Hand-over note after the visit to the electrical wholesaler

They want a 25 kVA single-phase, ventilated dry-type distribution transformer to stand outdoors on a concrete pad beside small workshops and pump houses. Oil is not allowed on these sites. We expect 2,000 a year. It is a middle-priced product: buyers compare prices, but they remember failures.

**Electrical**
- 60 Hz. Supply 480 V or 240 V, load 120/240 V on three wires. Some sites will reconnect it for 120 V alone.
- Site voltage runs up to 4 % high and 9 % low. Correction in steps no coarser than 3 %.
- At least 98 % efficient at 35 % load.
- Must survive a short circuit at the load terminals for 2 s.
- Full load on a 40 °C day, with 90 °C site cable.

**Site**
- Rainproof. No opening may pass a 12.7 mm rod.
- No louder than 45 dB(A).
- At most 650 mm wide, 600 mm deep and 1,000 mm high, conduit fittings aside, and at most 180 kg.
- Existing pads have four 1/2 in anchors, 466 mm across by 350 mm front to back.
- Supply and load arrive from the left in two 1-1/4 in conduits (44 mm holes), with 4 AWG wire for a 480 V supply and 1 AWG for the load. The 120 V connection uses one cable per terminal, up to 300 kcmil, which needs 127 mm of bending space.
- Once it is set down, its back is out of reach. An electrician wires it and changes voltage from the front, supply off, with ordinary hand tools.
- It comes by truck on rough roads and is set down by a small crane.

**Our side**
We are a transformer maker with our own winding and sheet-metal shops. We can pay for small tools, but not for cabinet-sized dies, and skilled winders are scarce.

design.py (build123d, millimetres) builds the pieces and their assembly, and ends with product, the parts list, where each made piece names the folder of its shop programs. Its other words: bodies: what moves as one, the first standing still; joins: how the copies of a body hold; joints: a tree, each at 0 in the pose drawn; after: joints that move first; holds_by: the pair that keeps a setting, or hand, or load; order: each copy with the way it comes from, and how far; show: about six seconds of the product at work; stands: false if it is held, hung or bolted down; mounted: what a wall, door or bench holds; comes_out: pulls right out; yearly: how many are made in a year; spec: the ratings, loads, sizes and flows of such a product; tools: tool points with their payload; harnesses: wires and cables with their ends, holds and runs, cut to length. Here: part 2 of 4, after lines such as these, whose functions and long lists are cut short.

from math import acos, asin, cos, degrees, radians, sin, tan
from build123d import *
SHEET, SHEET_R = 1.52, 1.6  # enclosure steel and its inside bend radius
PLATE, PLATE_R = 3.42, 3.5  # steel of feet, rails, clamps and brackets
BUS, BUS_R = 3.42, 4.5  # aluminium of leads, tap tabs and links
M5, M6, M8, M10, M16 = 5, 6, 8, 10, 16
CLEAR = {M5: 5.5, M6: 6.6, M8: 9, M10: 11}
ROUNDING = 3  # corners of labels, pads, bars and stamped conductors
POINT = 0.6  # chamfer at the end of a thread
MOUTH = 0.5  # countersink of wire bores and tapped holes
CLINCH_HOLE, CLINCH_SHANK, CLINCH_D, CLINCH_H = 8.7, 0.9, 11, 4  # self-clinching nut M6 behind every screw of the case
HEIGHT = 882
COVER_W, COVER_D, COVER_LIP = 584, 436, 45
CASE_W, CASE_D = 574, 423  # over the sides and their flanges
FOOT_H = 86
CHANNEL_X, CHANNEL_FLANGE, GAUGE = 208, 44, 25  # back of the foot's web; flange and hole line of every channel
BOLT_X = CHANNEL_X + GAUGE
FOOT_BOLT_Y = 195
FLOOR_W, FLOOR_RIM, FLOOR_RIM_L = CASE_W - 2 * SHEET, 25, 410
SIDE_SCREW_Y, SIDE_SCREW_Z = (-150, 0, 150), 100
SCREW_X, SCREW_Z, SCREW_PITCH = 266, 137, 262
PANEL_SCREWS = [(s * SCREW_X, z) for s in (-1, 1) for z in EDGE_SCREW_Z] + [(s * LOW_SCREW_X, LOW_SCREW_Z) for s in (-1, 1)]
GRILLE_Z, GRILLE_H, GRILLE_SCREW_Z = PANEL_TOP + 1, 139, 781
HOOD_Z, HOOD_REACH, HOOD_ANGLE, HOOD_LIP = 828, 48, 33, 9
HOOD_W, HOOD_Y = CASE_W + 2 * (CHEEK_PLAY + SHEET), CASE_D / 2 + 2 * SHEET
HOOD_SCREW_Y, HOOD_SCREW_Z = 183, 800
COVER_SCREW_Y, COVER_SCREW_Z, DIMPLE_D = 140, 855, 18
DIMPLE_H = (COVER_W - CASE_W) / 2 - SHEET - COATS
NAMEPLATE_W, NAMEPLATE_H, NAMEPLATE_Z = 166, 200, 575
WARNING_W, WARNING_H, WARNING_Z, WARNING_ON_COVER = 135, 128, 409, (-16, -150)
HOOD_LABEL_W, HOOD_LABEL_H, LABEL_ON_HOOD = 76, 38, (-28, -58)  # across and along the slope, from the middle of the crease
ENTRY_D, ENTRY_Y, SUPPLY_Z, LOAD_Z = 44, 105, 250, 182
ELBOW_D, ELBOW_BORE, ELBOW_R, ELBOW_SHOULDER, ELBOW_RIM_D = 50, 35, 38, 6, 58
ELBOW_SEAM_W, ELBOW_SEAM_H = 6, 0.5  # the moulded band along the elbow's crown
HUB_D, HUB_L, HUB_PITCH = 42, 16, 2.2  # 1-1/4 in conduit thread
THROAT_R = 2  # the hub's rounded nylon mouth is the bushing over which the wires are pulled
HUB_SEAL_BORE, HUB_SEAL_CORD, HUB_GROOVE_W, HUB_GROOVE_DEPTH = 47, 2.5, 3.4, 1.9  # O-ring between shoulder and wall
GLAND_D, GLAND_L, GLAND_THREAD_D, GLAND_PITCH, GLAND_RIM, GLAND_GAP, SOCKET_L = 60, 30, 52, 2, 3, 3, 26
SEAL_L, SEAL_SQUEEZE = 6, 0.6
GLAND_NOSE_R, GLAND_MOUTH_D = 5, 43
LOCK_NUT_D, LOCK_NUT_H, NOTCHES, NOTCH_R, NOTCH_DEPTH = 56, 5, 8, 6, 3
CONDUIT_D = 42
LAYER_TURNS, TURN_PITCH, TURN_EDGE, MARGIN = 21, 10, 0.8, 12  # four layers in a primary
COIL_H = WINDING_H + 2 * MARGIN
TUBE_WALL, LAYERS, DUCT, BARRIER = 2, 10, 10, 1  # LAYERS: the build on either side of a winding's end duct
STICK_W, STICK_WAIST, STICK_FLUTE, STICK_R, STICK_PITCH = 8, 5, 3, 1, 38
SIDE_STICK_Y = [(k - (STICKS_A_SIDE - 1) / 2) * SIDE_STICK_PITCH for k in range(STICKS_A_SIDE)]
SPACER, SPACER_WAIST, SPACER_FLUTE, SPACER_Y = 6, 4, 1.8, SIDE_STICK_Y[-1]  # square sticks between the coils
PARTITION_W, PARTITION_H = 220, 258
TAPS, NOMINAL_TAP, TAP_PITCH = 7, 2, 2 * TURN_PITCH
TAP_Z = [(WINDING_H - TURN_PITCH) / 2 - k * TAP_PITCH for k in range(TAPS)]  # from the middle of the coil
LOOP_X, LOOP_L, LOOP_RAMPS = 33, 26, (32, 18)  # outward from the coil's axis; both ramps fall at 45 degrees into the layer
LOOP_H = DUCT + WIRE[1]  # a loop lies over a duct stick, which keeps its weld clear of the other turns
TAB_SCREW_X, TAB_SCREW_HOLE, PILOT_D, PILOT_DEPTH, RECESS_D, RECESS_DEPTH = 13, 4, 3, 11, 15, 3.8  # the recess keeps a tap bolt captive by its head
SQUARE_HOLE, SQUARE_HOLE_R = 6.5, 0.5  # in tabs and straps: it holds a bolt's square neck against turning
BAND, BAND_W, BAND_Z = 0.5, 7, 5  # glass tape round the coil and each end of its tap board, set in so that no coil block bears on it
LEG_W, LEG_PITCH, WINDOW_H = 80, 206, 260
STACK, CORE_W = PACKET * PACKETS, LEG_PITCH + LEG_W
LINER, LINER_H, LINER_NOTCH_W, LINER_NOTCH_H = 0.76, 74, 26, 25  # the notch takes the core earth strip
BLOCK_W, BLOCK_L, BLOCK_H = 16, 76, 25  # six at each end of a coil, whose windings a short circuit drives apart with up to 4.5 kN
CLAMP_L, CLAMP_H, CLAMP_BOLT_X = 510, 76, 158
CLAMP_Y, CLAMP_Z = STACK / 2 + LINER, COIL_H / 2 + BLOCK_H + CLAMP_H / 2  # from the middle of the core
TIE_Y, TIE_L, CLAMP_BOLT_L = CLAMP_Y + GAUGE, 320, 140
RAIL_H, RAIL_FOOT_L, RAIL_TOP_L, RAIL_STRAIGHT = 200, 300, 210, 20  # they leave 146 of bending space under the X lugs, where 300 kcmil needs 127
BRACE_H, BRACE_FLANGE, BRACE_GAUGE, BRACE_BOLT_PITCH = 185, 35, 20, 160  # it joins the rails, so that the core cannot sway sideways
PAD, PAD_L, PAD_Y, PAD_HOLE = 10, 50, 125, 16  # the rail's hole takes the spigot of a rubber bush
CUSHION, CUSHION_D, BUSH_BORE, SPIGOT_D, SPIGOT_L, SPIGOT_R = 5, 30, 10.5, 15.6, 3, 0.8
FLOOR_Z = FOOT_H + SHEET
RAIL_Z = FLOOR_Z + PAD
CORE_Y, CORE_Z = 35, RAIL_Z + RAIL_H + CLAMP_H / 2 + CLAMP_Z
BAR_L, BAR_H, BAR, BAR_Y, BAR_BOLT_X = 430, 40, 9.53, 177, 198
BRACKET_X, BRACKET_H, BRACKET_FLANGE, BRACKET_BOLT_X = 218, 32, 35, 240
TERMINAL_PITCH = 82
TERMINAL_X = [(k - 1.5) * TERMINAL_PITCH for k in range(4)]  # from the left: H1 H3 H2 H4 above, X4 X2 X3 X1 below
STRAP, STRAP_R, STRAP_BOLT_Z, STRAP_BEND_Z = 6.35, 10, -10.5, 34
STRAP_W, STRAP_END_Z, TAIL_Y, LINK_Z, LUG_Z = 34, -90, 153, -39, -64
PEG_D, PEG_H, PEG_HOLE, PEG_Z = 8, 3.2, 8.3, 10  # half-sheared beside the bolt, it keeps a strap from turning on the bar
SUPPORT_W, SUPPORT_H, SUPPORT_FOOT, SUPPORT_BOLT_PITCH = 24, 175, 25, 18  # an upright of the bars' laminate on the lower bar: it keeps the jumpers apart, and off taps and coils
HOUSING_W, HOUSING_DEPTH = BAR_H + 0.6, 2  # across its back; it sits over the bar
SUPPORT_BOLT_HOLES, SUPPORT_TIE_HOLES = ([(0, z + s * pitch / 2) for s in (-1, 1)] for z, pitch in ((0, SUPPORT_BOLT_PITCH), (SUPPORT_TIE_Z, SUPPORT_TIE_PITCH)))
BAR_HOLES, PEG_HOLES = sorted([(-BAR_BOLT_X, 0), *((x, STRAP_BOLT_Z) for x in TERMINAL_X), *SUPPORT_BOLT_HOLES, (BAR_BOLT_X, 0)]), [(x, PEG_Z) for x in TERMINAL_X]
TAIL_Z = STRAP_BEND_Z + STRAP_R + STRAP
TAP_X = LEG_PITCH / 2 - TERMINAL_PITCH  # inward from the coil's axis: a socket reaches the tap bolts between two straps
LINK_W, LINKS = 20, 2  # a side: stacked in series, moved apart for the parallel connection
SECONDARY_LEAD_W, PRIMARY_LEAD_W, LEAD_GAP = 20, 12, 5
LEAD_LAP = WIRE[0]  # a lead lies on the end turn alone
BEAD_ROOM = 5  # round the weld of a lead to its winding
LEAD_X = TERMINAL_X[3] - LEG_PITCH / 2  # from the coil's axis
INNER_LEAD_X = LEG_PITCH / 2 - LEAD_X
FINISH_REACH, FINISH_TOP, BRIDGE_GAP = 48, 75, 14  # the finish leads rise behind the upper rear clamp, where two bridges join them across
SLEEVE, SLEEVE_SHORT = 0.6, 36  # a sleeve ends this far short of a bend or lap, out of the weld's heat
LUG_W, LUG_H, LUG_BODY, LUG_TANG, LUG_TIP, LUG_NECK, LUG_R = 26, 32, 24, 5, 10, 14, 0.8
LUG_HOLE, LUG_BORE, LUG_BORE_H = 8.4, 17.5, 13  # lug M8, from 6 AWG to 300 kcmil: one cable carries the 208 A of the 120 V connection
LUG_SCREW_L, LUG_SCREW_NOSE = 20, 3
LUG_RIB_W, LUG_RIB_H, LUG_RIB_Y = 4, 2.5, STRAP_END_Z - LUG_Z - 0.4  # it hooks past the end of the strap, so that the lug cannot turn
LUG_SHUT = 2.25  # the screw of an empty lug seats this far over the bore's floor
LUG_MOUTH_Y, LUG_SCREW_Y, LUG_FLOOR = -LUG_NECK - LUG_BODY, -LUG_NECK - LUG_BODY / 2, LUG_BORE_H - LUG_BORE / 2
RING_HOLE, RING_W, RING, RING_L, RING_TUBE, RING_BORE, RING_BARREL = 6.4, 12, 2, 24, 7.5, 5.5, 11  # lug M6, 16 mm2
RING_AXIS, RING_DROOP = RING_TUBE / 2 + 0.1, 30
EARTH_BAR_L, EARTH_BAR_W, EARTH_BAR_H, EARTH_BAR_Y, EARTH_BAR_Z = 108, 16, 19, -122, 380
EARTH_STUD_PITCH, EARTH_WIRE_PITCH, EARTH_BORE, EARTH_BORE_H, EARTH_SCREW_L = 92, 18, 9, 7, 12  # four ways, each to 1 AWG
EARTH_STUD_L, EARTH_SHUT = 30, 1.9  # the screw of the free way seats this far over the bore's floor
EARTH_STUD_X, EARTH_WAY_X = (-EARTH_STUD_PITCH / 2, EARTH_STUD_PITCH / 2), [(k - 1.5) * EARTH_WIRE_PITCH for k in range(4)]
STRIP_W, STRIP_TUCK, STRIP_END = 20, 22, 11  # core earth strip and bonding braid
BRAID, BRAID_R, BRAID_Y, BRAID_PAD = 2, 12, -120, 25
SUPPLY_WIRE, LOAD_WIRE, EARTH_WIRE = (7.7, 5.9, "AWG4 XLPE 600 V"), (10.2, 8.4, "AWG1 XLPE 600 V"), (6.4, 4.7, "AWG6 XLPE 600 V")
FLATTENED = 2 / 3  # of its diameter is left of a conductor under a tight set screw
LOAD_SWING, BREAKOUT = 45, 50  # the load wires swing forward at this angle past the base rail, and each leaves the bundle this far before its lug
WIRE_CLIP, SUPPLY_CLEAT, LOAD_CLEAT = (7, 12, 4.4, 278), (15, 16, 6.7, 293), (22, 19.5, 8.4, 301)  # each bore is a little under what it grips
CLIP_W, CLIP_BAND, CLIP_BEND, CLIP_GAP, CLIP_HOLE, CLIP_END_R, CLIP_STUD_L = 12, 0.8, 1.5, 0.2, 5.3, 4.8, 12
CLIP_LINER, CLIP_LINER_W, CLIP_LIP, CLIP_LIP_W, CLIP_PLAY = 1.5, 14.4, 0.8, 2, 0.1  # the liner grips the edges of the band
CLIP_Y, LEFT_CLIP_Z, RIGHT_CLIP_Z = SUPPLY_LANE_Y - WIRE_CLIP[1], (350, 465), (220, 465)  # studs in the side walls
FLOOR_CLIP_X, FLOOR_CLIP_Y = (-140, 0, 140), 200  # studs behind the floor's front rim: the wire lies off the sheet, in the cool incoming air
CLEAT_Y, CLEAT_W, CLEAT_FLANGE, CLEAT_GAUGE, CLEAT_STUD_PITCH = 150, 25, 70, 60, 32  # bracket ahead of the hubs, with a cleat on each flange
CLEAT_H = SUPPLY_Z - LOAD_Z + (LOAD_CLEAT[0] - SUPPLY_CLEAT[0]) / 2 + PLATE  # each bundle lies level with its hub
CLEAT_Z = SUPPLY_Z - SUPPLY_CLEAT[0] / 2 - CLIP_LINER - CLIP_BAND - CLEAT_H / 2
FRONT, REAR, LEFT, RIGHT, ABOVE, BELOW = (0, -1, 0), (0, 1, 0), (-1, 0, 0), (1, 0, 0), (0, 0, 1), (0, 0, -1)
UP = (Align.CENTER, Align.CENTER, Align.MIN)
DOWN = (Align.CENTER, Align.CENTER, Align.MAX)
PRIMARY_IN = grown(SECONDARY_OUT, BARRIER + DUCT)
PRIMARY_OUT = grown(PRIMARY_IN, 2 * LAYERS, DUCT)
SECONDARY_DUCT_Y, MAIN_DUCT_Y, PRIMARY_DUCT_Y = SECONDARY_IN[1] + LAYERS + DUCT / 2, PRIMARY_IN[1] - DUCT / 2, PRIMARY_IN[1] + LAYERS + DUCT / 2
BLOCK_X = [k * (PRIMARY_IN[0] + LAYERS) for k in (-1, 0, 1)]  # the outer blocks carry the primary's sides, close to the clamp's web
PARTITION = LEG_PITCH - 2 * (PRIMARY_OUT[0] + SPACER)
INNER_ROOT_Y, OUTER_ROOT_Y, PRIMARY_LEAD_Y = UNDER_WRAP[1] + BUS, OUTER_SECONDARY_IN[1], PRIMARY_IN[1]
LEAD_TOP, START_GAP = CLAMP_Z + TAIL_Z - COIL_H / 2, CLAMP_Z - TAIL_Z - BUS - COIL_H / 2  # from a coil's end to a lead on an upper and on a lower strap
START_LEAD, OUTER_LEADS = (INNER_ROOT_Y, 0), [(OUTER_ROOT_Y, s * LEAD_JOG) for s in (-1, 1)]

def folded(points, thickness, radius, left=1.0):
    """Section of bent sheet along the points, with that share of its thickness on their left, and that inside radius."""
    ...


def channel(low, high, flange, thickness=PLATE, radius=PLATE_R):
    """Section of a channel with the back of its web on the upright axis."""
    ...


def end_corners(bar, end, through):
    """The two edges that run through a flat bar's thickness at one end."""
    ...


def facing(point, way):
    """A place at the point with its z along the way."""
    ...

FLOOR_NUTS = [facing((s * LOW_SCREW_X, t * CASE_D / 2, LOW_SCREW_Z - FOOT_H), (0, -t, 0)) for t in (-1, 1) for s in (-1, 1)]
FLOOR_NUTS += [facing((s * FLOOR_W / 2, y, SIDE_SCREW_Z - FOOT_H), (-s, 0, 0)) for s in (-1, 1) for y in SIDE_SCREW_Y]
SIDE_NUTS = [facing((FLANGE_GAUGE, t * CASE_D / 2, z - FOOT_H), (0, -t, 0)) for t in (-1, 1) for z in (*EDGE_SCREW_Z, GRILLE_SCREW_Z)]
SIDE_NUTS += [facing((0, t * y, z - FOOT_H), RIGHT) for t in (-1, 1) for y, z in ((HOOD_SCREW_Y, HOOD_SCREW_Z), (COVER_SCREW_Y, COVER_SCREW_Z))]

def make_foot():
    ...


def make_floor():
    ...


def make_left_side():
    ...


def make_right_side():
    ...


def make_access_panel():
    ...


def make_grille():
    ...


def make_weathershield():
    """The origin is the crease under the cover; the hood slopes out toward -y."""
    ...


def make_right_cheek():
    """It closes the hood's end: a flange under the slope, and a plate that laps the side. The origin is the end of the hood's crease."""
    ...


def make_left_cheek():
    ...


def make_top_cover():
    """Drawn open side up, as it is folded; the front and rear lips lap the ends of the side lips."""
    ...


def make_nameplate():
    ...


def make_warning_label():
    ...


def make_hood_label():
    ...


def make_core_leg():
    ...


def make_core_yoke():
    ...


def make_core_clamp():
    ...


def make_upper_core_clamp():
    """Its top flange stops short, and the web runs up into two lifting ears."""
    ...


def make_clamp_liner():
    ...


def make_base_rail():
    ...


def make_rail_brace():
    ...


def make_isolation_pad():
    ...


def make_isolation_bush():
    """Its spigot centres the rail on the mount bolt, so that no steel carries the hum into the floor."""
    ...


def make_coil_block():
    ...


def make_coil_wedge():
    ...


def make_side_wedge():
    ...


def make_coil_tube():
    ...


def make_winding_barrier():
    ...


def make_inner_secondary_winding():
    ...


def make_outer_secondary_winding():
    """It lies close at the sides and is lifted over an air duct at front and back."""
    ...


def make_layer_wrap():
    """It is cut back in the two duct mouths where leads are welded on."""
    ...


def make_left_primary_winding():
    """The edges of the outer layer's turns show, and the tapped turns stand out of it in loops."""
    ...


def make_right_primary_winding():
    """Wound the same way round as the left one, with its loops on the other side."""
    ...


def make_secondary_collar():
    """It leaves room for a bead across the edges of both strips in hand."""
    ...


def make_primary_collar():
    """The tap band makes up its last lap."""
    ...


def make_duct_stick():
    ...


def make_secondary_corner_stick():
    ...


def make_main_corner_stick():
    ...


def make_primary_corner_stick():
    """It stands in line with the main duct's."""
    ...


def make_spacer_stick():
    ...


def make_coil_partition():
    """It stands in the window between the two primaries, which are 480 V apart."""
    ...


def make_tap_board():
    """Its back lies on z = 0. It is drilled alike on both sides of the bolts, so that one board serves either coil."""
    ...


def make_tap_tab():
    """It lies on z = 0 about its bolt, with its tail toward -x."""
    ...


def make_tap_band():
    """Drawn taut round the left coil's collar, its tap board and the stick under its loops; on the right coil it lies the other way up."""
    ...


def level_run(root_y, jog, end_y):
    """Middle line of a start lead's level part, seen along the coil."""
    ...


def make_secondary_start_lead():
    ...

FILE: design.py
def make_start_sleeve(root_y, jog):
    """It covers that lead from its weld and past the clamp."""
    line, middle_z = level_run(root_y, jog, TAIL_Y)[:3], START_GAP + BUS / 2
    line[-1] -= (line[-1] - line[-2]).normalized() * SLEEVE_SHORT
    with BuildPart() as sleeve:
        for skin, mode in ((SLEEVE, Mode.ADD), (0, Mode.SUBTRACT)):
            with BuildSketch(Plane.YZ):
                add(folded([(line[0].Y, middle_z), (BUS / 2, middle_z), (BUS / 2, BEAD_ROOM - MARGIN)], BUS + 2 * skin, BUS_R - skin, left=0.5))
            extrude(amount=SECONDARY_LEAD_W / 2 + skin, both=True, mode=mode)
            with BuildSketch(Plane.XY.offset(middle_z)):
                add(folded(line, SECONDARY_LEAD_W + 2 * skin, BUS_R - skin, left=0.5))
            extrude(amount=BUS / 2 + skin, both=True, mode=mode)
    return sleeve.part


def make_secondary_finish_lead():
    """Flat bar that leaves a duct at the origin, runs out under the clamp and rises to a bridge."""
    with BuildPart() as bar:
        with BuildSketch(Plane.YZ):
            add(folded([(-FINISH_REACH, FINISH_TOP), (-FINISH_REACH, LEAD_GAP), (0, LEAD_GAP), (0, -MARGIN - LEAD_LAP)], BUS, BUS_R))
        extrude(amount=SECONDARY_LEAD_W / 2, both=True)
    return bar.part


def make_finish_sleeve():
    middle_y, middle_z, end = BUS / 2 - FINISH_REACH, LEAD_GAP + BUS / 2, FINISH_TOP - SECONDARY_LEAD_W - SLEEVE_SHORT
    with BuildPart() as sleeve:
        for skin, mode in ((SLEEVE, Mode.ADD), (0, Mode.SUBTRACT)):
            with BuildSketch(Plane.YZ):
                add(folded([(middle_y, end), (middle_y, middle_z), (BUS / 2, middle_z), (BUS / 2, BEAD_ROOM - MARGIN)], BUS + 2 * skin, BUS_R - skin, left=0.5))
            extrude(amount=SECONDARY_LEAD_W / 2 + skin, both=True, mode=mode)
    return sleeve.part


def make_short_bridge():
    """It joins the left inner secondary to the right outer."""
    with BuildPart() as bar:
        with BuildSketch():
            RectangleRounded(2 * INNER_LEAD_X + SECONDARY_LEAD_W, SECONDARY_LEAD_W, ROUNDING)
        extrude(amount=BUS)
    return bar.part


def make_long_bridge():
    """It joins the right inner secondary to the left outer, and arches over the short bridge."""
    x, low, high = LEG_PITCH / 2 + LEAD_X, -SECONDARY_LEAD_W / 2, SECONDARY_LEAD_W + BRIDGE_GAP
    with BuildPart() as bar:
        extrude(folded([(-x, low), (-x, high), (x, high), (x, low)], SECONDARY_LEAD_W, BUS_R, left=0.5), BUS)
    return bar.part


# ---------------------------------------------------------------- Terminals and earthing
def make_bar_bracket():
    reach = BAR_Y - BAR - CLAMP_Y - PLATE
    with BuildPart() as bracket:
        with BuildSketch():
            add(folded([(BRACKET_FLANGE, 0), (0, 0), (0, PLATE - reach), (PLATE - BRACKET_FLANGE, PLATE - reach)], PLATE, PLATE_R))
        extrude(amount=BRACKET_H / 2, both=True)
        with BuildSketch(Plane.XZ):
            for x, d in ((BRACKET_BOLT_X, CLEAR[M8]), (BAR_BOLT_X, CLEAR[M6])):
                with Locations((x - BRACKET_X, 0)):
                    Circle(d / 2)
        extrude(amount=reach, mode=Mode.SUBTRACT)
    return bracket.part


def make_terminal_bar():
    with BuildPart() as bar:
        with BuildSketch():
            RectangleRounded(BAR_L, BAR_H, ROUNDING)
        extrude(amount=-BAR)
        with Locations(*BAR_HOLES):
            Hole(CLEAR[M6] / 2)
        with Locations(*PEG_HOLES):
            Hole(PEG_HOLE / 2)
    return bar.part


def make_jumper_support():
    """Its back lies on z = 0, about the middle of its bolts."""
    with BuildPart() as support:
        with BuildSketch():
            with Locations((0, SUPPORT_H / 2 - SUPPORT_FOOT)):
                RectangleRounded(SUPPORT_W, SUPPORT_H, ROUNDING)
        extrude(amount=-BAR)
        Box(SUPPORT_W, HOUSING_W, HOUSING_DEPTH, align=DOWN, mode=Mode.SUBTRACT)
        with Locations(*SUPPORT_BOLT_HOLES):
            Hole(CLEAR[M6] / 2)
        with Locations(*SUPPORT_TIE_HOLES):
            Hole(PEG_HOLE / 2)
    return support.part


def make_terminal_strap():
    """The origin lies on the middle line of the bar's face."""
    tail = TAIL_Z - STRAP
    with BuildPart() as strap:
        with BuildSketch(Plane.YZ):
            add(folded([(0, STRAP_END_Z), (0, tail), (BAR_Y - TAIL_Y, tail)], STRAP, STRAP_R))
        extrude(amount=STRAP_W / 2, both=True)
        fillet(end_corners(strap, (0, 0, STRAP_END_Z), Axis.Y) + end_corners(strap, (0, BAR_Y - TAIL_Y, tail), Axis.Z), ROUNDING)
        with BuildSketch(Plane.XZ):
            for z, d in ((STRAP_BOLT_Z, CLEAR[M6]), (LUG_Z, LUG_HOLE)):
                with Locations((0, z)):
                    Circle(d / 2)
            with Locations((0, LINK_Z)):
                RectangleRounded(SQUARE_HOLE, SQUARE_HOLE, SQUARE_HOLE_R)
        extrude(amount=STRAP, mode=Mode.SUBTRACT)
        for y, mode in ((0, Mode.ADD), (-STRAP, Mode.SUBTRACT)):
            with Locations(facing((0, y, PEG_Z), REAR)):
                Cylinder(PEG_D / 2, PEG_H, align=UP, mode=mode)
    return strap.part


def make_series_link():
    with BuildPart() as link:
        with BuildSketch():
            RectangleRounded(TERMINAL_PITCH + STRAP_W, LINK_W, ROUNDING)
            with GridLocations(TERMINAL_PITCH, 0, 2, 1):
                Circle(CLEAR[M6] / 2, mode=Mode.SUBTRACT)
        extrude(amount=BUS)
    return link.part


def make_cable_lug():
    """It lies on z = 0 about its bolt; the cable comes in from -y."""
    with BuildPart() as lug:
        with BuildSketch(Plane.YZ) as profile:
            Polygon((LUG_MOUTH_Y, 0), (LUG_TIP, 0), (LUG_TIP, LUG_TANG), (-LUG_NECK, LUG_TANG), (-LUG_NECK, LUG_H), (LUG_MOUTH_Y, LUG_H), align=None)
            with Locations((LUG_RIB_Y, 0)):
                Rectangle(LUG_RIB_W, LUG_RIB_H, align=Align.MAX)
            fillet(profile.vertices(), LUG_R)
        extrude(amount=LUG_W / 2, both=True)
        with Locations(facing((0, LUG_MOUTH_Y, LUG_BORE_H), FRONT)):
            CounterSinkHole(LUG_BORE / 2, LUG_BORE / 2 + MOUTH, LUG_BODY + 2 * LUG_R, 90)
        with Locations((0, 0, LUG_TANG)):
            Hole(LUG_HOLE / 2)
        with Locations((0, LUG_SCREW_Y, LUG_H)):
            CounterSinkHole(M16 / 2, M16 / 2 + MOUTH, LUG_H - LUG_BORE_H, 90)
    return lug.part


def make_earth_bar():
    with BuildPart() as bar:
        Box(EARTH_BAR_L, EARTH_BAR_W, EARTH_BAR_H, align=UP)
        with Locations(*[facing((x, -EARTH_BAR_W / 2, EARTH_BORE_H), FRONT) for x in EARTH_WAY_X]):
            CounterSinkHole(EARTH_BORE / 2, EARTH_BORE / 2 + MOUTH, counter_sink_angle=90)
        with Locations(*[(x, 0, EARTH_BAR_H) for x in EARTH_STUD_X]):
            Hole(CLEAR[M6] / 2)
        with Locations(*[(x, 0, EARTH_BAR_H) for x in EARTH_WAY_X]):
            CounterSinkHole(M8 / 2, M8 / 2 + MOUTH, EARTH_BAR_H - EARTH_BORE_H, 90)
    return bar.part


def make_bonding_braid():
    """From its bolt in the floor, the origin, up to the core earth strip under the front lower clamp."""
    run, rise = CORE_Y - TIE_Y - BRAID_Y, PAD + RAIL_H - LINER - BRAID
    with BuildPart() as braid:
        with BuildSketch(Plane.YZ):
            add(folded([(-STRIP_END, 0), (BRAID_PAD, 0), (run - BRAID_PAD, rise), (run + STRIP_END, rise)], BRAID, BRAID_R))
        extrude(amount=STRIP_W / 2, both=True)
        with Locations((0, 0, BRAID), (0, run, rise + BRAID)):
            Hole(CLEAR[M6] / 2, BRAID)
    return braid.part


def make_ring_terminal():
    with BuildPart() as ring:
        with BuildSketch():
            Circle(RING_W / 2)
            Rectangle(RING_L - RING_BARREL + 1, RING_TUBE, align=(Align.MIN, Align.CENTER))
            Circle(RING_HOLE / 2, mode=Mode.SUBTRACT)
        extrude(amount=RING)
        with Locations(facing((RING_L, 0, RING_AXIS), LEFT)):
            Cylinder(RING_TUBE / 2, RING_BARREL + 2, align=UP)
            Cylinder(RING_BORE / 2, RING_BARREL, align=UP, mode=Mode.SUBTRACT)
    return ring.part


# ---------------------------------------------------------------- Cleats and clips
def make_cleat_bracket():
    """A channel with its back on the left wall; it is alike either way up."""
    with BuildPart() as bracket:
        with BuildSketch(Plane.XZ):
            add(channel(-CLEAT_H / 2, CLEAT_H / 2, CLEAT_FLANGE))
        extrude(amount=CLEAT_W / 2, both=True)
        fillet(bracket.edges().filter_by(Axis.Z).group_by(Axis.X)[-1], ROUNDING)
        with Locations((CLEAT_GAUGE, 0)):  # a clinch stud in each flange
            Hole(M5 / 2)
        with BuildSketch(Plane.YZ):
            with GridLocations(0, CLEAT_STUD_PITCH, 1, 2):
                Circle(CLEAR[M5] / 2)
        extrude(amount=PLATE, mode=Mode.SUBTRACT)
    return bracket.part


def clip_axis(size):
    """Height of the bundle's middle over the clip's seat."""
    return CLIP_BAND + CLIP_LINER + size[0] / 2


def make_clip(size):
    """It lies on z = 0; the bundle runs along y above the origin, and the stud stands at +x."""
    axis, stud_x = clip_axis(size), size[1]
    loop, bend, upper_leg, end = axis - CLIP_BAND / 2, CLIP_BEND + CLIP_BAND / 2, 1.5 * CLIP_BAND + CLIP_GAP, stud_x + CLIP_W / 2
    fall = degrees(asin((axis - upper_leg - bend) / (loop + bend)))
    bend_x = (loop + bend) * cos(radians(fall))
    with BuildPart() as clip:
        with BuildLine(Plane.XZ) as path:
            Line((end, CLIP_BAND / 2), (0, CLIP_BAND / 2))
            CenterArc((0, axis), loop, -90, -270 - fall)
            CenterArc((bend_x, upper_leg + bend), bend, 180 - fall, 90 + fall)
            Line((bend_x, upper_leg), (end, upper_leg))
        with BuildSketch(Plane.YZ.offset(end)):
            Rectangle(CLIP_W, CLIP_BAND, align=(Align.CENTER, Align.MIN))
        sweep(path=path.line)
        fillet(clip.edges().filter_by(Axis.Z).group_by(Axis.X)[-1], CLIP_END_R)
        with Locations((stud_x, 0)):
            Hole(CLIP_HOLE / 2)
    return clip.part


def make_clip_liner(size):
    *_, run, arc = size
    with BuildPart() as liner:
        with BuildSketch(Plane.YZ) as section:
            with Locations((0, (CLIP_BAND + CLIP_LINER - CLIP_LIP) / 2)):
                Rectangle(CLIP_LINER_W, CLIP_BAND + CLIP_LINER + CLIP_LIP)
            with Locations((0, CLIP_BAND / 2)):
                Rectangle(CLIP_W + CLIP_PLAY, CLIP_BAND + CLIP_PLAY, mode=Mode.SUBTRACT)
            Rectangle(CLIP_W - 2 * CLIP_LIP_W, 2 * CLIP_BAND, mode=Mode.SUBTRACT)
        extrude(amount=run)
        revolve(section.sketch, Axis((0, 0, clip_axis(size)), REAR), arc)
        split(bisect_by=Plane.XY)  # the nut presses the lips flat
    return liner.part


# ---------------------------------------------------------------- Conduits
def stations(run):
    """The places along a level run that starts along +y and bends to the left; each bend also gives its middle."""
    places = [Location()]
    for size, angle in run:
        step = Pos(-size, 0) * Rot(Z=angle / 2) * Pos(size, 0) if angle else Pos(0, size / 2)
        places += [places[-1] * step, places[-1] * step * step]
    return places


def make_conduit(run):
    """The origin is the mouth of the elbow's socket, to whose floor it reaches."""
    points = [Vector(0, GLAND_RIM - SOCKET_L), *(place.position for place in stations(run)[1:])]
    with BuildPart() as conduit:
        with BuildLine() as path:
            for (_, angle), start, middle, end in zip(run, points[::2], points[1::2], points[2::2]):
                ThreePointArc(start, middle, end) if angle else Line(start, end)
        with BuildSketch(Plane.XZ.offset(SOCKET_L - GLAND_RIM)):
            Circle(CONDUIT_D / 2)
            Circle(ELBOW_BORE / 2, mode=Mode.SUBTRACT)
        sweep(path=path.wire())
    return conduit.part


def make_conduit_elbow():
    """The shoulder seats on x = 0, the hub points to +x and the socket to +y."""
    with BuildPart() as elbow:
        with BuildSketch(Plane.YZ.offset(-ELBOW_SHOULDER)):
            Circle(ELBOW_D / 2)
            Rectangle(ELBOW_SEAM_W, ELBOW_D + 2 * ELBOW_SEAM_H)
            Circle(ELBOW_BORE / 2, mode=Mode.SUBTRACT)
        revolve(axis=Axis((-ELBOW_SHOULDER, ELBOW_R, 0), (0, 0, -1)), revolution_arc=90)
        with Locations(Plane.YZ):
            Cylinder(ELBOW_RIM_D / 2, ELBOW_SHOULDER, align=DOWN)
            Cylinder(HUB_D / 2, HUB_L, align=UP)
        with BuildSketch(Plane.YZ):
            Circle(HUB_SEAL_BORE / 2 + HUB_GROOVE_W)
            Circle(HUB_SEAL_BORE / 2, mode=Mode.SUBTRACT)
        extrude(amount=-HUB_GROOVE_DEPTH, mode=Mode.SUBTRACT)
        with Locations(Plane.YZ.offset(HUB_L)):
            Cylinder(ELBOW_BORE / 2, HUB_L + ELBOW_SHOULDER, align=DOWN, mode=Mode.SUBTRACT)
        fillet(elbow.faces().sort_by(Axis.X)[-1].inner_wires()[0].edges(), THROAT_R)
        with Locations(facing((-ELBOW_SHOULDER - ELBOW_R, ELBOW_R, 0), (0, 1, 0))):
            Cylinder(ELBOW_RIM_D / 2, GLAND_RIM, align=UP)
            Cylinder(GLAND_THREAD_D / 2, SOCKET_L, align=UP)
            Cylinder(ELBOW_BORE / 2, SOCKET_L, align=UP, mode=Mode.SUBTRACT)
            with Locations((0, 0, GLAND_RIM)):
                Cylinder(CONDUIT_D / 2, SOCKET_L, align=UP, mode=Mode.SUBTRACT)
    return elbow.part


def make_hub_seal():
    with BuildPart() as ring:
        Torus((HUB_SEAL_BORE + HUB_SEAL_CORD) / 2, HUB_SEAL_CORD / 2)
    return ring.part


def make_gland_nut():
    with BuildPart() as nut:
        Cylinder(GLAND_D / 2, GLAND_L, align=UP)
        fillet(nut.edges().sort_by(Axis.Z)[-1], GLAND_NOSE_R)
        Cylinder(GLAND_THREAD_D / 2, SOCKET_L + SEAL_L - GLAND_RIM - GLAND_GAP, align=UP, mode=Mode.SUBTRACT)
        Cylinder(GLAND_MOUTH_D / 2, GLAND_L, align=UP, mode=Mode.SUBTRACT)
    return nut.part


def make_gland_seal():
    return make_washer(CONDUIT_D - 2 * SEAL_SQUEEZE, GLAND_THREAD_D, SEAL_L)


def make_conduit_lock_nut():
    with BuildPart() as nut:
        with BuildSketch():
            Circle(LOCK_NUT_D / 2)
            with PolarLocations(LOCK_NUT_D / 2 + NOTCH_R - NOTCH_DEPTH, NOTCHES):
                Circle(NOTCH_R, mode=Mode.SUBTRACT)
            Circle(HUB_D / 2, mode=Mode.SUBTRACT)
        extrude(amount=LOCK_NUT_H)
    return nut.part


# ---------------------------------------------------------------- Fasteners
FLANGE_HEAD = {M6: (10, 6.6, 14.2, 1.1), M8: (13, 8.1, 18, 1.2), M10: (15, 9.2, 22.3, 1.5)}  # DIN 6921: flats, height, flange, its edge
FLANGE_NUT = {M5: (8, 5, 11.8, 1), M6: (10, 6, 14.2, 1.1), M8: (13, 8, 17.9, 1.2), M10: (15, 10, 21.8, 1.5)}  # DIN 6923
HEX_HEAD = {M10: (16, 6.4)}  # ISO 4017: flats, height
LINK_BOLT, TAP_BOLT = (25, 16, 3.5, 4), (16, 14, 3.5, 3)  # cup head bolts M6, DIN 603 and ISO 8678: length, head across and high, square neck
TAB_SCREW, TAB_SCREW_HEAD, TAB_SCREW_TIP = (3.5, 13), (6.6, 2.9, 1.2), (0.7, 2.8)  # tapping screw: across and along the axis; the head's edge radius
HEX_NUT = {M6: (10, 5.2), M8: (13, 6.8), M10: (16, 8.4)}  # ISO 4032: flats, height
CROWN, CROWN_ANGLE = 0.95, 30  # a hexagon's top face as a share of its flats, and its chamfer
NYLON_COLLAR = (15, 3, 1.1)  # ISO 7040 M10: across, height, edge radius
WASHER = {M6: (6.4, 12, 1.6), M10: (10.5, 20, 2)}  # ISO 7089: bore, outside, thickness
WIDE_WASHER = {M6: (6.4, 18, 1.6), M8: (8.4, 24, 2), M10: (10.5, 30, 2.5)}  # ISO 7093
SPRING_WASHER = {M6: (6.4, 14, 1.5), M8: (8.4, 18, 2)}  # DIN 6796, conical
SPRING_FREE, SPRING_FITTED = {M6: 2, M8: 2.6}, {M6: 1.7, M8: 2.2}  # their heights; they keep the contact pressed as aluminium creeps


def hexagon(flats, height, flange=0, edge=0):
    crown = CROWN * flats / 2
    with BuildPart() as head:
        with BuildSketch():
            RegularPolygon(flats / 2, 6, major_radius=False)
        extrude(amount=height)
        Cone(crown + height / tan(radians(CROWN_ANGLE)), crown, height, align=UP, mode=Mode.INTERSECT)
        if flange:
            Cylinder(flange / 2, edge, align=UP)
            with Locations((0, 0, edge)):
                Cone(flange / 2, crown, edge, align=UP)
    return head.part


def make_bolt(d, length, head=None):
    with BuildPart() as bolt:
        Cylinder(d / 2, length, align=DOWN)
        chamfer(bolt.edges().sort_by(Axis.Z)[0], POINT)
        add(hexagon(*(head or FLANGE_HEAD[d])))
    return bolt.part


def make_square_neck_bolt(length, across, height, neck):
    """Its neck keys into a strap or tab, so that links and taps are changed from the front with one spanner."""
    dome = (across**2 / 4 + height**2) / (2 * height)
    with BuildPart() as bolt:
        with Locations((0, 0, height - dome)):
            Sphere(dome)
        split(bisect_by=Plane.XY)
        Box(M6, M6, neck, align=DOWN)
        with Locations((0, 0, -neck)):
            Cylinder(M6 / 2, length - neck, align=DOWN)
        chamfer(bolt.edges().sort_by(Axis.Z)[0], POINT)
    return bolt.part


def make_tab_screw():
    (d, length), (across, height, radius), (tip, taper) = TAB_SCREW, TAB_SCREW_HEAD, TAB_SCREW_TIP
    with BuildPart() as screw:
        Cylinder(across / 2, height, align=UP)
        fillet(screw.edges().sort_by(Axis.Z)[-1], radius)
        Cylinder(d / 2, length - taper, align=DOWN)
        with Locations((0, 0, -length)):
            Cone(tip / 2, d / 2, taper, align=UP)
    return screw.part


def make_nut(d, sizes):
    with BuildPart() as nut:
        add(hexagon(*sizes[d]))
        Hole(d / 2)
    return nut.part


def make_washer(bore, outside, thickness):
    with BuildPart() as washer:
        Cylinder(outside / 2, thickness, align=UP)
        Hole(bore / 2)
    return washer.part


def make_spring_washer(d):
    (bore, outside, thickness), height = SPRING_WASHER[d], SPRING_FITTED[d]
    with BuildPart() as washer:
        with BuildSketch(Plane.XZ):
            Polygon((outside / 2, 0), (outside / 2, thickness), (bore / 2, height), (bore / 2, height - thickness), align=None)
        revolve(axis=Axis.Z)
    return washer.part


def make_mount_nut():
    """It locks by its nylon ring, since the rubber mounts are only drawn snug."""
    across, height, radius = NYLON_COLLAR
    with BuildPart() as nut:
        add(hexagon(*HEX_NUT[M10]))
        with Locations((0, 0, HEX_NUT[M10][1])):
            Cylinder(across / 2, height, align=UP)
        fillet(nut.edges().sort_by(Axis.Z)[-1], radius)
        Hole(M10 / 2)
    return nut.part


def make_set_screw(d, length, nose=POINT):
    with BuildPart() as screw:
        Cylinder(d / 2, length, align=DOWN)
        chamfer(screw.edges().sort_by(Axis.Z)[0], nose)
        with BuildSketch():
            RegularPolygon(d / 4, 6, major_radius=False)
        extrude(amount=-0.4 * length, mode=Mode.SUBTRACT)
    return screw.part


def make_tie_rod():
    with BuildPart() as rod:
        Cylinder(M10 / 2, TIE_L, align=DOWN)
        chamfer(rod.edges().filter_by(GeomType.CIRCLE), POINT)
    return rod.part


def make_clinch_stud(d, length):
    with BuildPart() as stud:
        Cylinder(d / 2, length, align=UP)
        chamfer(stud.edges().sort_by(Axis.Z)[-1], POINT)
    return stud.part


def make_clinch_nut():
    with BuildPart() as nut:
        Cylinder(CLINCH_D / 2, CLINCH_H, align=UP)
        Cylinder(CLINCH_HOLE / 2, CLINCH_SHANK, align=DOWN)
        Hole(M6 / 2)
    return nut.part


# ---------------------------------------------------------------- Places
ENDS = (Location(), Rot(Z=180))  # front and rear, or right and left
TO_FRONT = Rot(X=90)  # turns z toward -y
OVER = Rot(X=180)
UPPER = Pos(0, CORE_Y, CORE_Z)  # the middle of the core
LOWER = UPPER * Rot(Y=180)  # the lower half is the upper half turned over
HALVES = (LOWER, UPPER)
COILS = [UPPER * Pos(s * LEG_PITCH / 2, 0, -COIL_H / 2) for s in (-1, 1)]
PANEL_Y = CASE_D / 2 + SHEET
FLOOR, LEFT_SIDE, RIGHT_SIDE = Pos(Z=FOOT_H), Pos(-CASE_W / 2, 0, FOOT_H), Pos(CASE_W / 2, 0, FOOT_H) * Rot(Z=180)
CLINCH_NUTS = [(sheet, frame * place * Pos(Z=SHEET))
               for sheet, frame, places in (("Floor-1", FLOOR, FLOOR_NUTS), ("Left side-1", LEFT_SIDE, SIDE_NUTS), ("Right side-1", RIGHT_SIDE, SIDE_NUTS)) for place in places]
CLEAT_BRACKET = Pos(-FLOOR_W / 2, -CLEAT_Y, CLEAT_Z)
CLEAT_BRACKET_NUTS = [CLEAT_BRACKET * facing((PLATE, 0, s * CLEAT_STUD_PITCH / 2), RIGHT) for s in (-1, 1)]
# Seats of clips and cleats: on the face round the stud, with x pointing from the bundle to the stud
LEFT_SEATS, RIGHT_SEATS = ([Plane(origin=(s * FLOOR_W / 2, -CLIP_Y, z), x_dir=REAR, z_dir=(-s, 0, 0)).location for z in heights] for s, heights in ((-1, LEFT_CLIP_Z), (1, RIGHT_CLIP_Z)))
CLIP_SEATS = LEFT_SEATS + [Plane(origin=(x, -FLOOR_CLIP_Y, FLOOR_Z), x_dir=FRONT, z_dir=ABOVE).location for x in FLOOR_CLIP_X] + RIGHT_SEATS

CLEAT_SEATS = [CLEAT_BRACKET * Pos(CLEAT_GAUGE, 0, z) * Rot(Z=turn) for z, turn in ((CLEAT_H / 2, 0), (PLATE - CLEAT_H / 2, -90 - LOAD_SWING))]
CLIPS = [seat * Pos(-WIRE_CLIP[1], 0) for seat in CLIP_SEATS]
CLEATS = [seat * Pos(-size[1], 0) for seat, size in zip(CLEAT_SEATS, (SUPPLY_CLEAT, LOAD_CLEAT))]

FOOT_BOLTS = [Pos(s * BOLT_X, t * FOOT_BOLT_Y, FLOOR_Z) for s in (-1, 1) for t in (-1, 1)]
MOUNTS = [Pos(s * BOLT_X, CORE_Y + t * PAD_Y, FLOOR_Z) for s in (-1, 1) for t in (-1, 1)]
BRACE_BOLTS = [facing((s * (CHANNEL_X + PLATE), CORE_Y, RAIL_Z + (RAIL_H + t * BRACE_BOLT_PITCH) / 2), (s, 0, 0)) for s in (-1, 1) for t in (-1, 1)]
BLOCKS = [(f"{clamp}-{n}", half * Pos(s * LEG_PITCH / 2 + x, t * (PRIMARY_OUT[1] - BLOCK_L / 2), COIL_H / 2))
          for clamp, half in (("Core clamp", LOWER), ("Upper core clamp", UPPER)) for n, t in ((1, -1), (2, 1)) for s in (-1, 1) for x in BLOCK_X]
TIES = [UPPER * Pos(s * BOLT_X, t * TIE_Y) for s in (-1, 1) for t in (-1, 1)]
RAIL_BOLTS = [tie * Pos(Z=-CLAMP_Z - CLAMP_H / 2 - PLATE) * OVER for tie in TIES]
CLAMP_BOLTS = [half * Pos(s * CLAMP_BOLT_X, -CLAMP_Y - PLATE, CLAMP_Z) * TO_FRONT for half in HALVES for s in (-1, 1)]
BRACKET_BOLTS = [half * Pos(s * BRACKET_BOLT_X, -CLAMP_Y - 2 * PLATE, CLAMP_Z) * TO_FRONT for half in HALVES for s in (-1, 1)]
BAR_BOLTS = [half * Pos(s * BAR_BOLT_X, -BAR_Y, CLAMP_Z) * TO_FRONT for half in HALVES for s in (-1, 1)]
BARS = [UPPER * Pos(0, -BAR_Y, s * CLAMP_Z) for s in (-1, 1)]
SUPPORT = BARS[0] * Pos(Y=HOUSING_DEPTH - BAR) * TO_FRONT
SUPPORT_BOLTS = [SUPPORT * Pos(*hole) for hole in SUPPORT_BOLT_HOLES]
STRAPS = [bar * Pos(X=x) for bar in BARS for x in TERMINAL_X]
STRAP_BOLTS = [strap * Pos(0, -STRAP, STRAP_BOLT_Z) * TO_FRONT for strap in STRAPS]
LUGS = dict(zip(("X4", "X2", "X3", "X1", "H1", "H3", "H2", "H4"), (strap * Pos(0, -STRAP, LUG_Z) * TO_FRONT for strap in STRAPS)))
LUG_WIRES = {"X1": LOAD_WIRE, "X2": LOAD_WIRE, "X4": LOAD_WIRE, "X3": EARTH_WIRE, "H1": SUPPLY_WIRE, "H4": SUPPLY_WIRE}
LUG_SCREWS = [lug * Pos(0, LUG_SCREW_Y, LUG_FLOOR + (FLATTENED * LUG_WIRES[name][1] if name in LUG_WIRES else LUG_SHUT) + LUG_SCREW_L) for name, lug in LUGS.items()]
LUG_NUTS = [lug * Pos(Z=-STRAP) * OVER for lug in LUGS.values()]

END_STICKS = {y: [Pos(k * STICK_PITCH, t * y) for t in (-1, 1) for k in (-1, 0, 1)] for y in (MAIN_DUCT_Y, PRIMARY_DUCT_Y)}
SIDE_STICKS = [Pos(s * (PRIMARY_IN[0] - DUCT / 2), y) * Rot(Z=90) for s in (-1, 1) for y in SIDE_STICK_Y]
DUCTS = {"secondary": [Pos(Y=t * SECONDARY_DUCT_Y) for t in (-1, 1)], "main": END_STICKS[MAIN_DUCT_Y] + SIDE_STICKS, "primary": END_STICKS[PRIMARY_DUCT_Y]}
STICKS = [(n, duct, COILS[n - 1] * place) for n, s in ((1, -1), (2, 1))
          for duct, places in {**DUCTS, "loops": [Pos(s * LOOP_X, -PRIMARY_OUT[1] - DUCT / 2)]}.items() for place in places]
COIL_CORNERS = [coil * way * end for coil in COILS for way in (Location(), Pos(Z=COIL_H) * OVER) for end in ENDS]
COIL_TOP = Pos(Z=COIL_H) * Rot(Z=180)  # the secondaries finish at the rear
FINISH_LEADS = [coil * COIL_TOP * Pos(x, -y) for coil in COILS for x, y in ((-LEAD_X, INNER_ROOT_Y), (LEAD_X, OUTER_ROOT_Y))]
BRIDGES = UPPER * Pos(0, INNER_ROOT_Y + FINISH_REACH + BUS, (COIL_H - SECONDARY_LEAD_W) / 2 + FINISH_TOP) * TO_FRONT  # behind the inner leads, before the outer
TAP_BOARDS = [UPPER * Pos(s * (LEG_PITCH / 2 - TAP_X), -PRIMARY_OUT[1]) * TO_FRONT for s in (-1, 1)]
TABS = [board * Pos(0, z, LOOP_H) * end for board, end in zip(TAP_BOARDS, ENDS) for z in TAP_Z]
SPARE_TAPS = [tab * Pos(Z=BUS) for k, tab in enumerate(TABS) if k % TAPS != NOMINAL_TAP]

# Ring terminals: on the face of straps H1 and H4, and on the nominal tap of the left and the right coil
LINK_HOLES = [strap * Pos(Z=LINK_Z) * TO_FRONT for strap in STRAPS]
RINGS = [BARS[1] * Pos(s * TERMINAL_X[3], -STRAP, LINK_Z) * TO_FRONT * Rot(Z=s * (90 - RING_DROOP) - 90) for s in (-1, 1)]
RINGS += [tab * Pos(Z=BUS) for tab in TABS[NOMINAL_TAP::TAPS]]
# What each strap's link bolt holds in the series connection; those of X1 and X4 take a link in the 120 V connection
ON_STRAP = [thickness for outer in (0, RING) for thickness in (outer, LINKS * BUS, LINKS * BUS, outer)]
CONTACT_NUTS = [hole * Pos(Z=STRAP + thickness) for hole, thickness in zip(LINK_HOLES, ON_STRAP)] + [ring * Pos(Z=RING) for ring in RINGS[2:]]
# Earth joints: braid and core strip on the front lower clamp, braid on the floor
EARTHS = [
    (LOWER * Pos(0, -TIE_Y, CLAMP_Z + CLAMP_H / 2 + LINER + BRAID), BRAID + LINER + PLATE),
    (Pos(0, BRAID_Y, FLOOR_Z + BRAID), BRAID + SHEET),
]
EARTH_BAR = Pos(SHEET - CASE_W / 2, EARTH_BAR_Y, EARTH_BAR_Z) * Plane.YZ.location
EARTH_STUDS = [EARTH_BAR * Pos(x, 0) for x in EARTH_STUD_X]
EARTH_WAYS = [EARTH_BAR * Pos(x, 0, EARTH_BORE_H) for x in EARTH_WAY_X]
EARTH_SCREWS = [way * Pos(Z=held - EARTH_BORE / 2 + EARTH_SCREW_L) for way, held in zip(EARTH_WAYS, [EARTH_SHUT] + 3 * [FLATTENED * EARTH_WIRE[1]])]
EARTH_NUTS = [head * Pos(Z=-grip) * OVER for head, grip in EARTHS] + [stud * Pos(Z=EARTH_BAR_H) for stud in EARTH_STUDS]
ELBOWS = [Pos(-CASE_W / 2, -ENTRY_Y, z) for z in (SUPPLY_Z, LOAD_Z)]
SOCKETS = [elbow * Pos(-ELBOW_SHOULDER - ELBOW_R, ELBOW_R) for elbow in ELBOWS]


def on_sides(x, depths, z):
    """Screw places on the left side, then on the right."""
    return [facing((s * x, y, z), (s, 0, 0)) for s in (-1, 1) for y in depths]


COVER_SCREWS = on_sides(COVER_W / 2 - DIMPLE_H, (-COVER_SCREW_Y, COVER_SCREW_Y), COVER_SCREW_Z)

if __name__ == "__main__":
    foot, access_panel, grille, weathershield, warning_label = make_foot(), make_access_panel(), make_grille(), make_weathershield(), make_warning_label()
    core_leg, core_yoke, core_clamp, clamp_liner, base_rail = make_core_leg(), make_core_yoke(), make_core_clamp(), make_clamp_liner(), make_base_rail()
    isolation_pad, isolation_bush, coil_block, coil_wedge = make_isolation_pad(), make_isolation_bush(), make_coil_block(), make_coil_wedge()
    coil_tube, winding_barrier, duct_stick, tap_tab = make_coil_tube(), make_winding_barrier(), make_duct_stick(), make_tap_tab()
    inner_secondary, outer_secondary, layer_wrap = make_inner_secondary_winding(), make_outer_secondary_winding(), make_layer_wrap()
    secondary_collar, primary_collar, finish_lead, finish_sleeve = make_secondary_collar(), make_primary_collar(), make_secondary_finish_lead(), make_finish_sleeve()
    secondary_corner, main_corner, primary_corner = make_secondary_corner_stick(), make_main_corner_stick(), make_primary_corner_stick()
    inner_lead, inner_sleeve, side_wedge, spacer_stick = make_secondary_start_lead(), make_start_sleeve(*START_LEAD), make_side_wedge(), make_spacer_stick()
    bar_bracket, terminal_bar, terminal_strap, series_link = make_bar_bracket(), make_terminal_bar(), make_terminal_strap(), make_series_link()
    cable_lug, ring_terminal, conduit_elbow, gland_nut, lock_nut = make_cable_lug(), make_ring_terminal(), make_conduit_elbow(), make_gland_nut(), make_conduit_lock_nut()
    gland_seal, left_cheek, right_cheek, upper_core_clamp = make_gland_seal(), make_left_cheek(), make_right_cheek(), make_upper_core_clamp()
    tap_board, tap_band, tab_screw, spare_washer = make_tap_board(), make_tap_band(), make_tab_screw(), make_washer(*WASHER[M6])
    link_bolt, tap_bolt = make_square_neck_bolt(*LINK_BOLT), make_square_neck_bolt(*TAP_BOLT)
    bolt = {size: make_bolt(*size) for size in ((M6, 12), (M6, 16), (M6, 25), (M8, 20), (M8, 25), (M10, 25), (M10, 40))}
    flange_nut, hex_nut = {d: make_nut(d, FLANGE_NUT) for d in FLANGE_NUT}, {d: make_nut(d, HEX_NUT) for d in (M6, M8)}
    washer, spring_washer = {d: make_washer(*WIDE_WASHER[d]) for d in WIDE_WASHER}, {d: make_spring_washer(d) for d in SPRING_WASHER}
    clamp_bolt, clamp_washer, tie_rod, mount_nut = make_bolt(M10, CLAMP_BOLT_L, HEX_HEAD[M10]), make_washer(*WASHER[M10]), make_tie_rod(), make_mount_nut()
    lug_screw, earth_screw, earth_stud = make_set_screw(M16, LUG_SCREW_L, LUG_SCREW_NOSE), make_set_screw(M8, EARTH_SCREW_L), make_clinch_stud(M6, EARTH_STUD_L)
    clinch_nut, clip_stud, cable_clip, clip_liner, hub_seal = make_clinch_nut(), make_clinch_stud(M5, CLIP_STUD_L), make_clip(WIRE_CLIP), make_clip_liner(WIRE_CLIP), make_hub_seal()
    inner_leads = [LOWER * Pos(s * TERMINAL_X[3], -INNER_ROOT_Y, COIL_H / 2) for s in (1, -1)]
    outer_leads = [LOWER * Pos(s * INNER_LEAD_X, -OUTER_ROOT_Y, COIL_H / 2) for s in (1, -1)]
    primary_leads = [UPPER * Pos(s * INNER_LEAD_X, -PRIMARY_LEAD_Y, COIL_H / 2) for s in (-1, 1)]
    under_foot = Pos(Z=-SHEET - PLATE) * OVER

    assembly = Compound(children=[
        *[end * Pos(CHANNEL_X, 0) * foot for end in ENDS],  # Foot
        FLOOR * make_floor(),  # Floor-1
        LEFT_SIDE * make_left_side(),  # Left side-1
        RIGHT_SIDE * make_right_side(),  # Right side-1
        *[place * clinch_nut for _, place in CLINCH_NUTS],  # Clinch nut
        *[end * Pos(0, -PANEL_Y, FOOT_H) * access_panel for end in ENDS],  # Access panel
        *[end * Pos(0, -PANEL_Y, GRILLE_Z) * grille for end in ENDS],  # Grille
        *[end * Pos(0, -HOOD_Y, HOOD_Z) * weathershield for end in ENDS],  # Weathershield
        *[end * Pos(-HOOD_W / 2, -HOOD_Y, HOOD_Z) * left_cheek for end in ENDS],  # Left cheek
        *[end * Pos(HOOD_W / 2, -HOOD_Y, HOOD_Z) * right_cheek for end in ENDS],  # Right cheek
        Pos(Z=HEIGHT) * OVER * make_top_cover(),  # Top cover-1
        Pos(0, -PANEL_Y, NAMEPLATE_Z) * TO_FRONT * make_nameplate(),  # Nameplate-1
        Pos(0, -PANEL_Y, WARNING_Z) * TO_FRONT * warning_label,  # Warning label-1
        Pos(*WARNING_ON_COVER, HEIGHT) * warning_label,  # Warning label-2
        Pos(0, -HOOD_Y, HOOD_Z) * Rot(X=-HOOD_ANGLE) * TO_FRONT * Pos(*LABEL_ON_HOOD) * make_hood_label(),  # Hood label-1
        *[end * Pos(x, -PANEL_Y, z) * TO_FRONT * bolt[M6, 12] for end in ENDS for x, z in PANEL_SCREWS],  # Panel screw
        *[end * Pos(s * SCREW_X, -PANEL_Y, GRILLE_SCREW_Z) * TO_FRONT * bolt[M6, 12] for end in ENDS for s in (-1, 1)],  # Grille screw
        *[place * bolt[M6, 12] for place in on_sides(CASE_W / 2, SIDE_SCREW_Y, SIDE_SCREW_Z)],  # Side screw
        *[place * bolt[M6, 12] for place in on_sides(HOOD_W / 2, (-HOOD_SCREW_Y, HOOD_SCREW_Y), HOOD_SCREW_Z)],  # Hood screw
        *[place * bolt[M6, 12] for place in COVER_SCREWS],  # Cover screw
        *[place * bolt[M8, 20] for place in FOOT_BOLTS],  # Foot bolt
        *[place * under_foot * flange_nut[M8] for place in FOOT_BOLTS],  # Foot nut

        *[place * isolation_pad for place in MOUNTS],  # Isolation pad
        *[Pos(0, CORE_Y, RAIL_Z) * end * Pos(CHANNEL_X, 0) * base_rail for end in ENDS],  # Base rail
        Pos(0, CORE_Y - BRACE_GAUGE, RAIL_Z + RAIL_H / 2) * make_rail_brace(),  # Rail brace-1
        *[place * bolt[M8, 20] for place in BRACE_BOLTS],  # Brace bolt
        *[place * Pos(Z=-2 * PLATE) * OVER * flange_nut[M8] for place in BRACE_BOLTS],  # Brace nut
        *[place * Pos(Z=PAD + PLATE) * isolation_bush for place in MOUNTS],  # Isolation bush
        *[place * Pos(Z=PAD + PLATE + CUSHION) * washer[M10] for place in MOUNTS],  # Mount washer
        *[place * Pos(Z=PAD + PLATE + CUSHION + WIDE_WASHER[M10][2]) * bolt[M10, 40] for place in MOUNTS],  # Mount bolt
        *[place * under_foot * mount_nut for place in MOUNTS],  # Mount nut
        *[place * bolt[M10, 25] for place in RAIL_BOLTS],  # Rail bolt
        *[place * Pos(Z=-2 * PLATE) * OVER * flange_nut[M10] for place in RAIL_BOLTS],  # Rail nut
        *[half * Pos(Z=(WINDOW_H + LEG_W) / 2) * TO_FRONT * core_yoke for half in HALVES],  # Core yoke
        *[half * Pos(LEG_PITCH / 2, 0) * Rot(Y=90) * TO_FRONT * core_leg for half in HALVES],  # Core leg
        *[half * end * Pos(0, -STACK / 2, WINDOW_H / 2 + LEG_W) * TO_FRONT * clamp_liner for half in HALVES for end in ENDS],  # Clamp liner
        *[LOWER * end * Pos(0, CLAMP_Y, CLAMP_Z) * core_clamp for end in ENDS[::-1]],  # Core clamp
        *[UPPER * end * Pos(0, CLAMP_Y, CLAMP_Z) * upper_core_clamp for end in ENDS[::-1]],  # Upper core clamp
        *[place * clamp_washer for place in CLAMP_BOLTS],  # Clamp washer
        *[place * Pos(Z=WASHER[M10][2]) * clamp_bolt for place in CLAMP_BOLTS],  # Clamp bolt
        *[place * Pos(Z=-2 * (CLAMP_Y + PLATE)) * OVER * flange_nut[M10] for place in CLAMP_BOLTS],  # Clamp nut
        *[place * Pos(Z=TIE_L / 2) * tie_rod for place in TIES],  # Tie rod
        *[place * way * Pos(Z=CLAMP_Z - CLAMP_H / 2 + PLATE) * flange_nut[M10] for place in TIES for way in (Location(), OVER)],  # Tie nut
        *[place * way * Pos(Z=CLAMP_Z - CLAMP_H / 2) * OVER * flange_nut[M10] for place in TIES for way in (Location(), OVER)],  # Tie back nut

        *[coil * coil_tube for coil in COILS],  # Coil tube
        *[coil * Pos(Z=MARGIN) * inner_secondary for coil in COILS],  # Inner secondary winding
        *[coil * Pos(Z=MARGIN) * layer_wrap for coil in COILS],  # Layer wrap
        *[coil * Pos(Z=MARGIN) * outer_secondary for coil in COILS],  # Outer secondary winding
        *[coil * end * secondary_collar for coil in COILS for end in (Location(), COIL_TOP * Pos(Z=-MARGIN))],  # Secondary collar
        *[coil * winding_barrier for coil in COILS],  # Winding barrier
        COILS[0] * Pos(Z=MARGIN) * make_left_primary_winding(),  # Left primary winding-1
        COILS[1] * Pos(Z=MARGIN) * make_right_primary_winding(),  # Right primary winding-1
        *[coil * Pos(Z=z) * primary_collar for coil in COILS for z in (0, COIL_H - MARGIN)],  # Primary collar
        *[place * duct_stick for _, _, place in STICKS],  # Duct stick
        *[place * secondary_corner for place in COIL_CORNERS],  # Secondary corner stick
        *[place * main_corner for place in COIL_CORNERS],  # Main corner stick
        *[place * primary_corner for place in COIL_CORNERS],  # Primary corner stick
        *[coil * end * Pos(Y=STACK / 2) * coil_wedge for coil in COILS for end in ENDS],  # Coil wedge
        *[coil * end * Rot(Z=90) * Pos(Y=LEG_W / 2) * side_wedge for coil in COILS for end in ENDS],  # Side wedge
        UPPER * Pos(-PARTITION / 2, 0, (PARTITION_H - WINDOW_H) / 2) * Plane.YZ.location * make_coil_partition(),  # Coil partition-1
        *[UPPER * Pos(s * (PARTITION + SPACER) / 2, t * SPACER_Y, -COIL_H / 2) * Rot(Z=90) * spacer_stick for s in (-1, 1) for t in (-1, 1)],  # Spacer stick
        *[place * coil_block for _, place in BLOCKS],  # Coil block
        *[place * tap_board for place in TAP_BOARDS],  # Tap board
        *[coil * Pos(Z=z) * Rot(Y=turn) * tap_band for coil, turn in zip(COILS, (0, 180)) for z in (BAND_Z, COIL_H - BAND_Z)],  # Tap band
        *[place * tap_tab for place in TABS],  # Tap tab
        *[place * Pos(-TAB_SCREW_X, 0, BUS) * tab_screw for place in TABS],  # Tab screw
        *[place * inner_lead for place in inner_leads],  # Secondary start lead
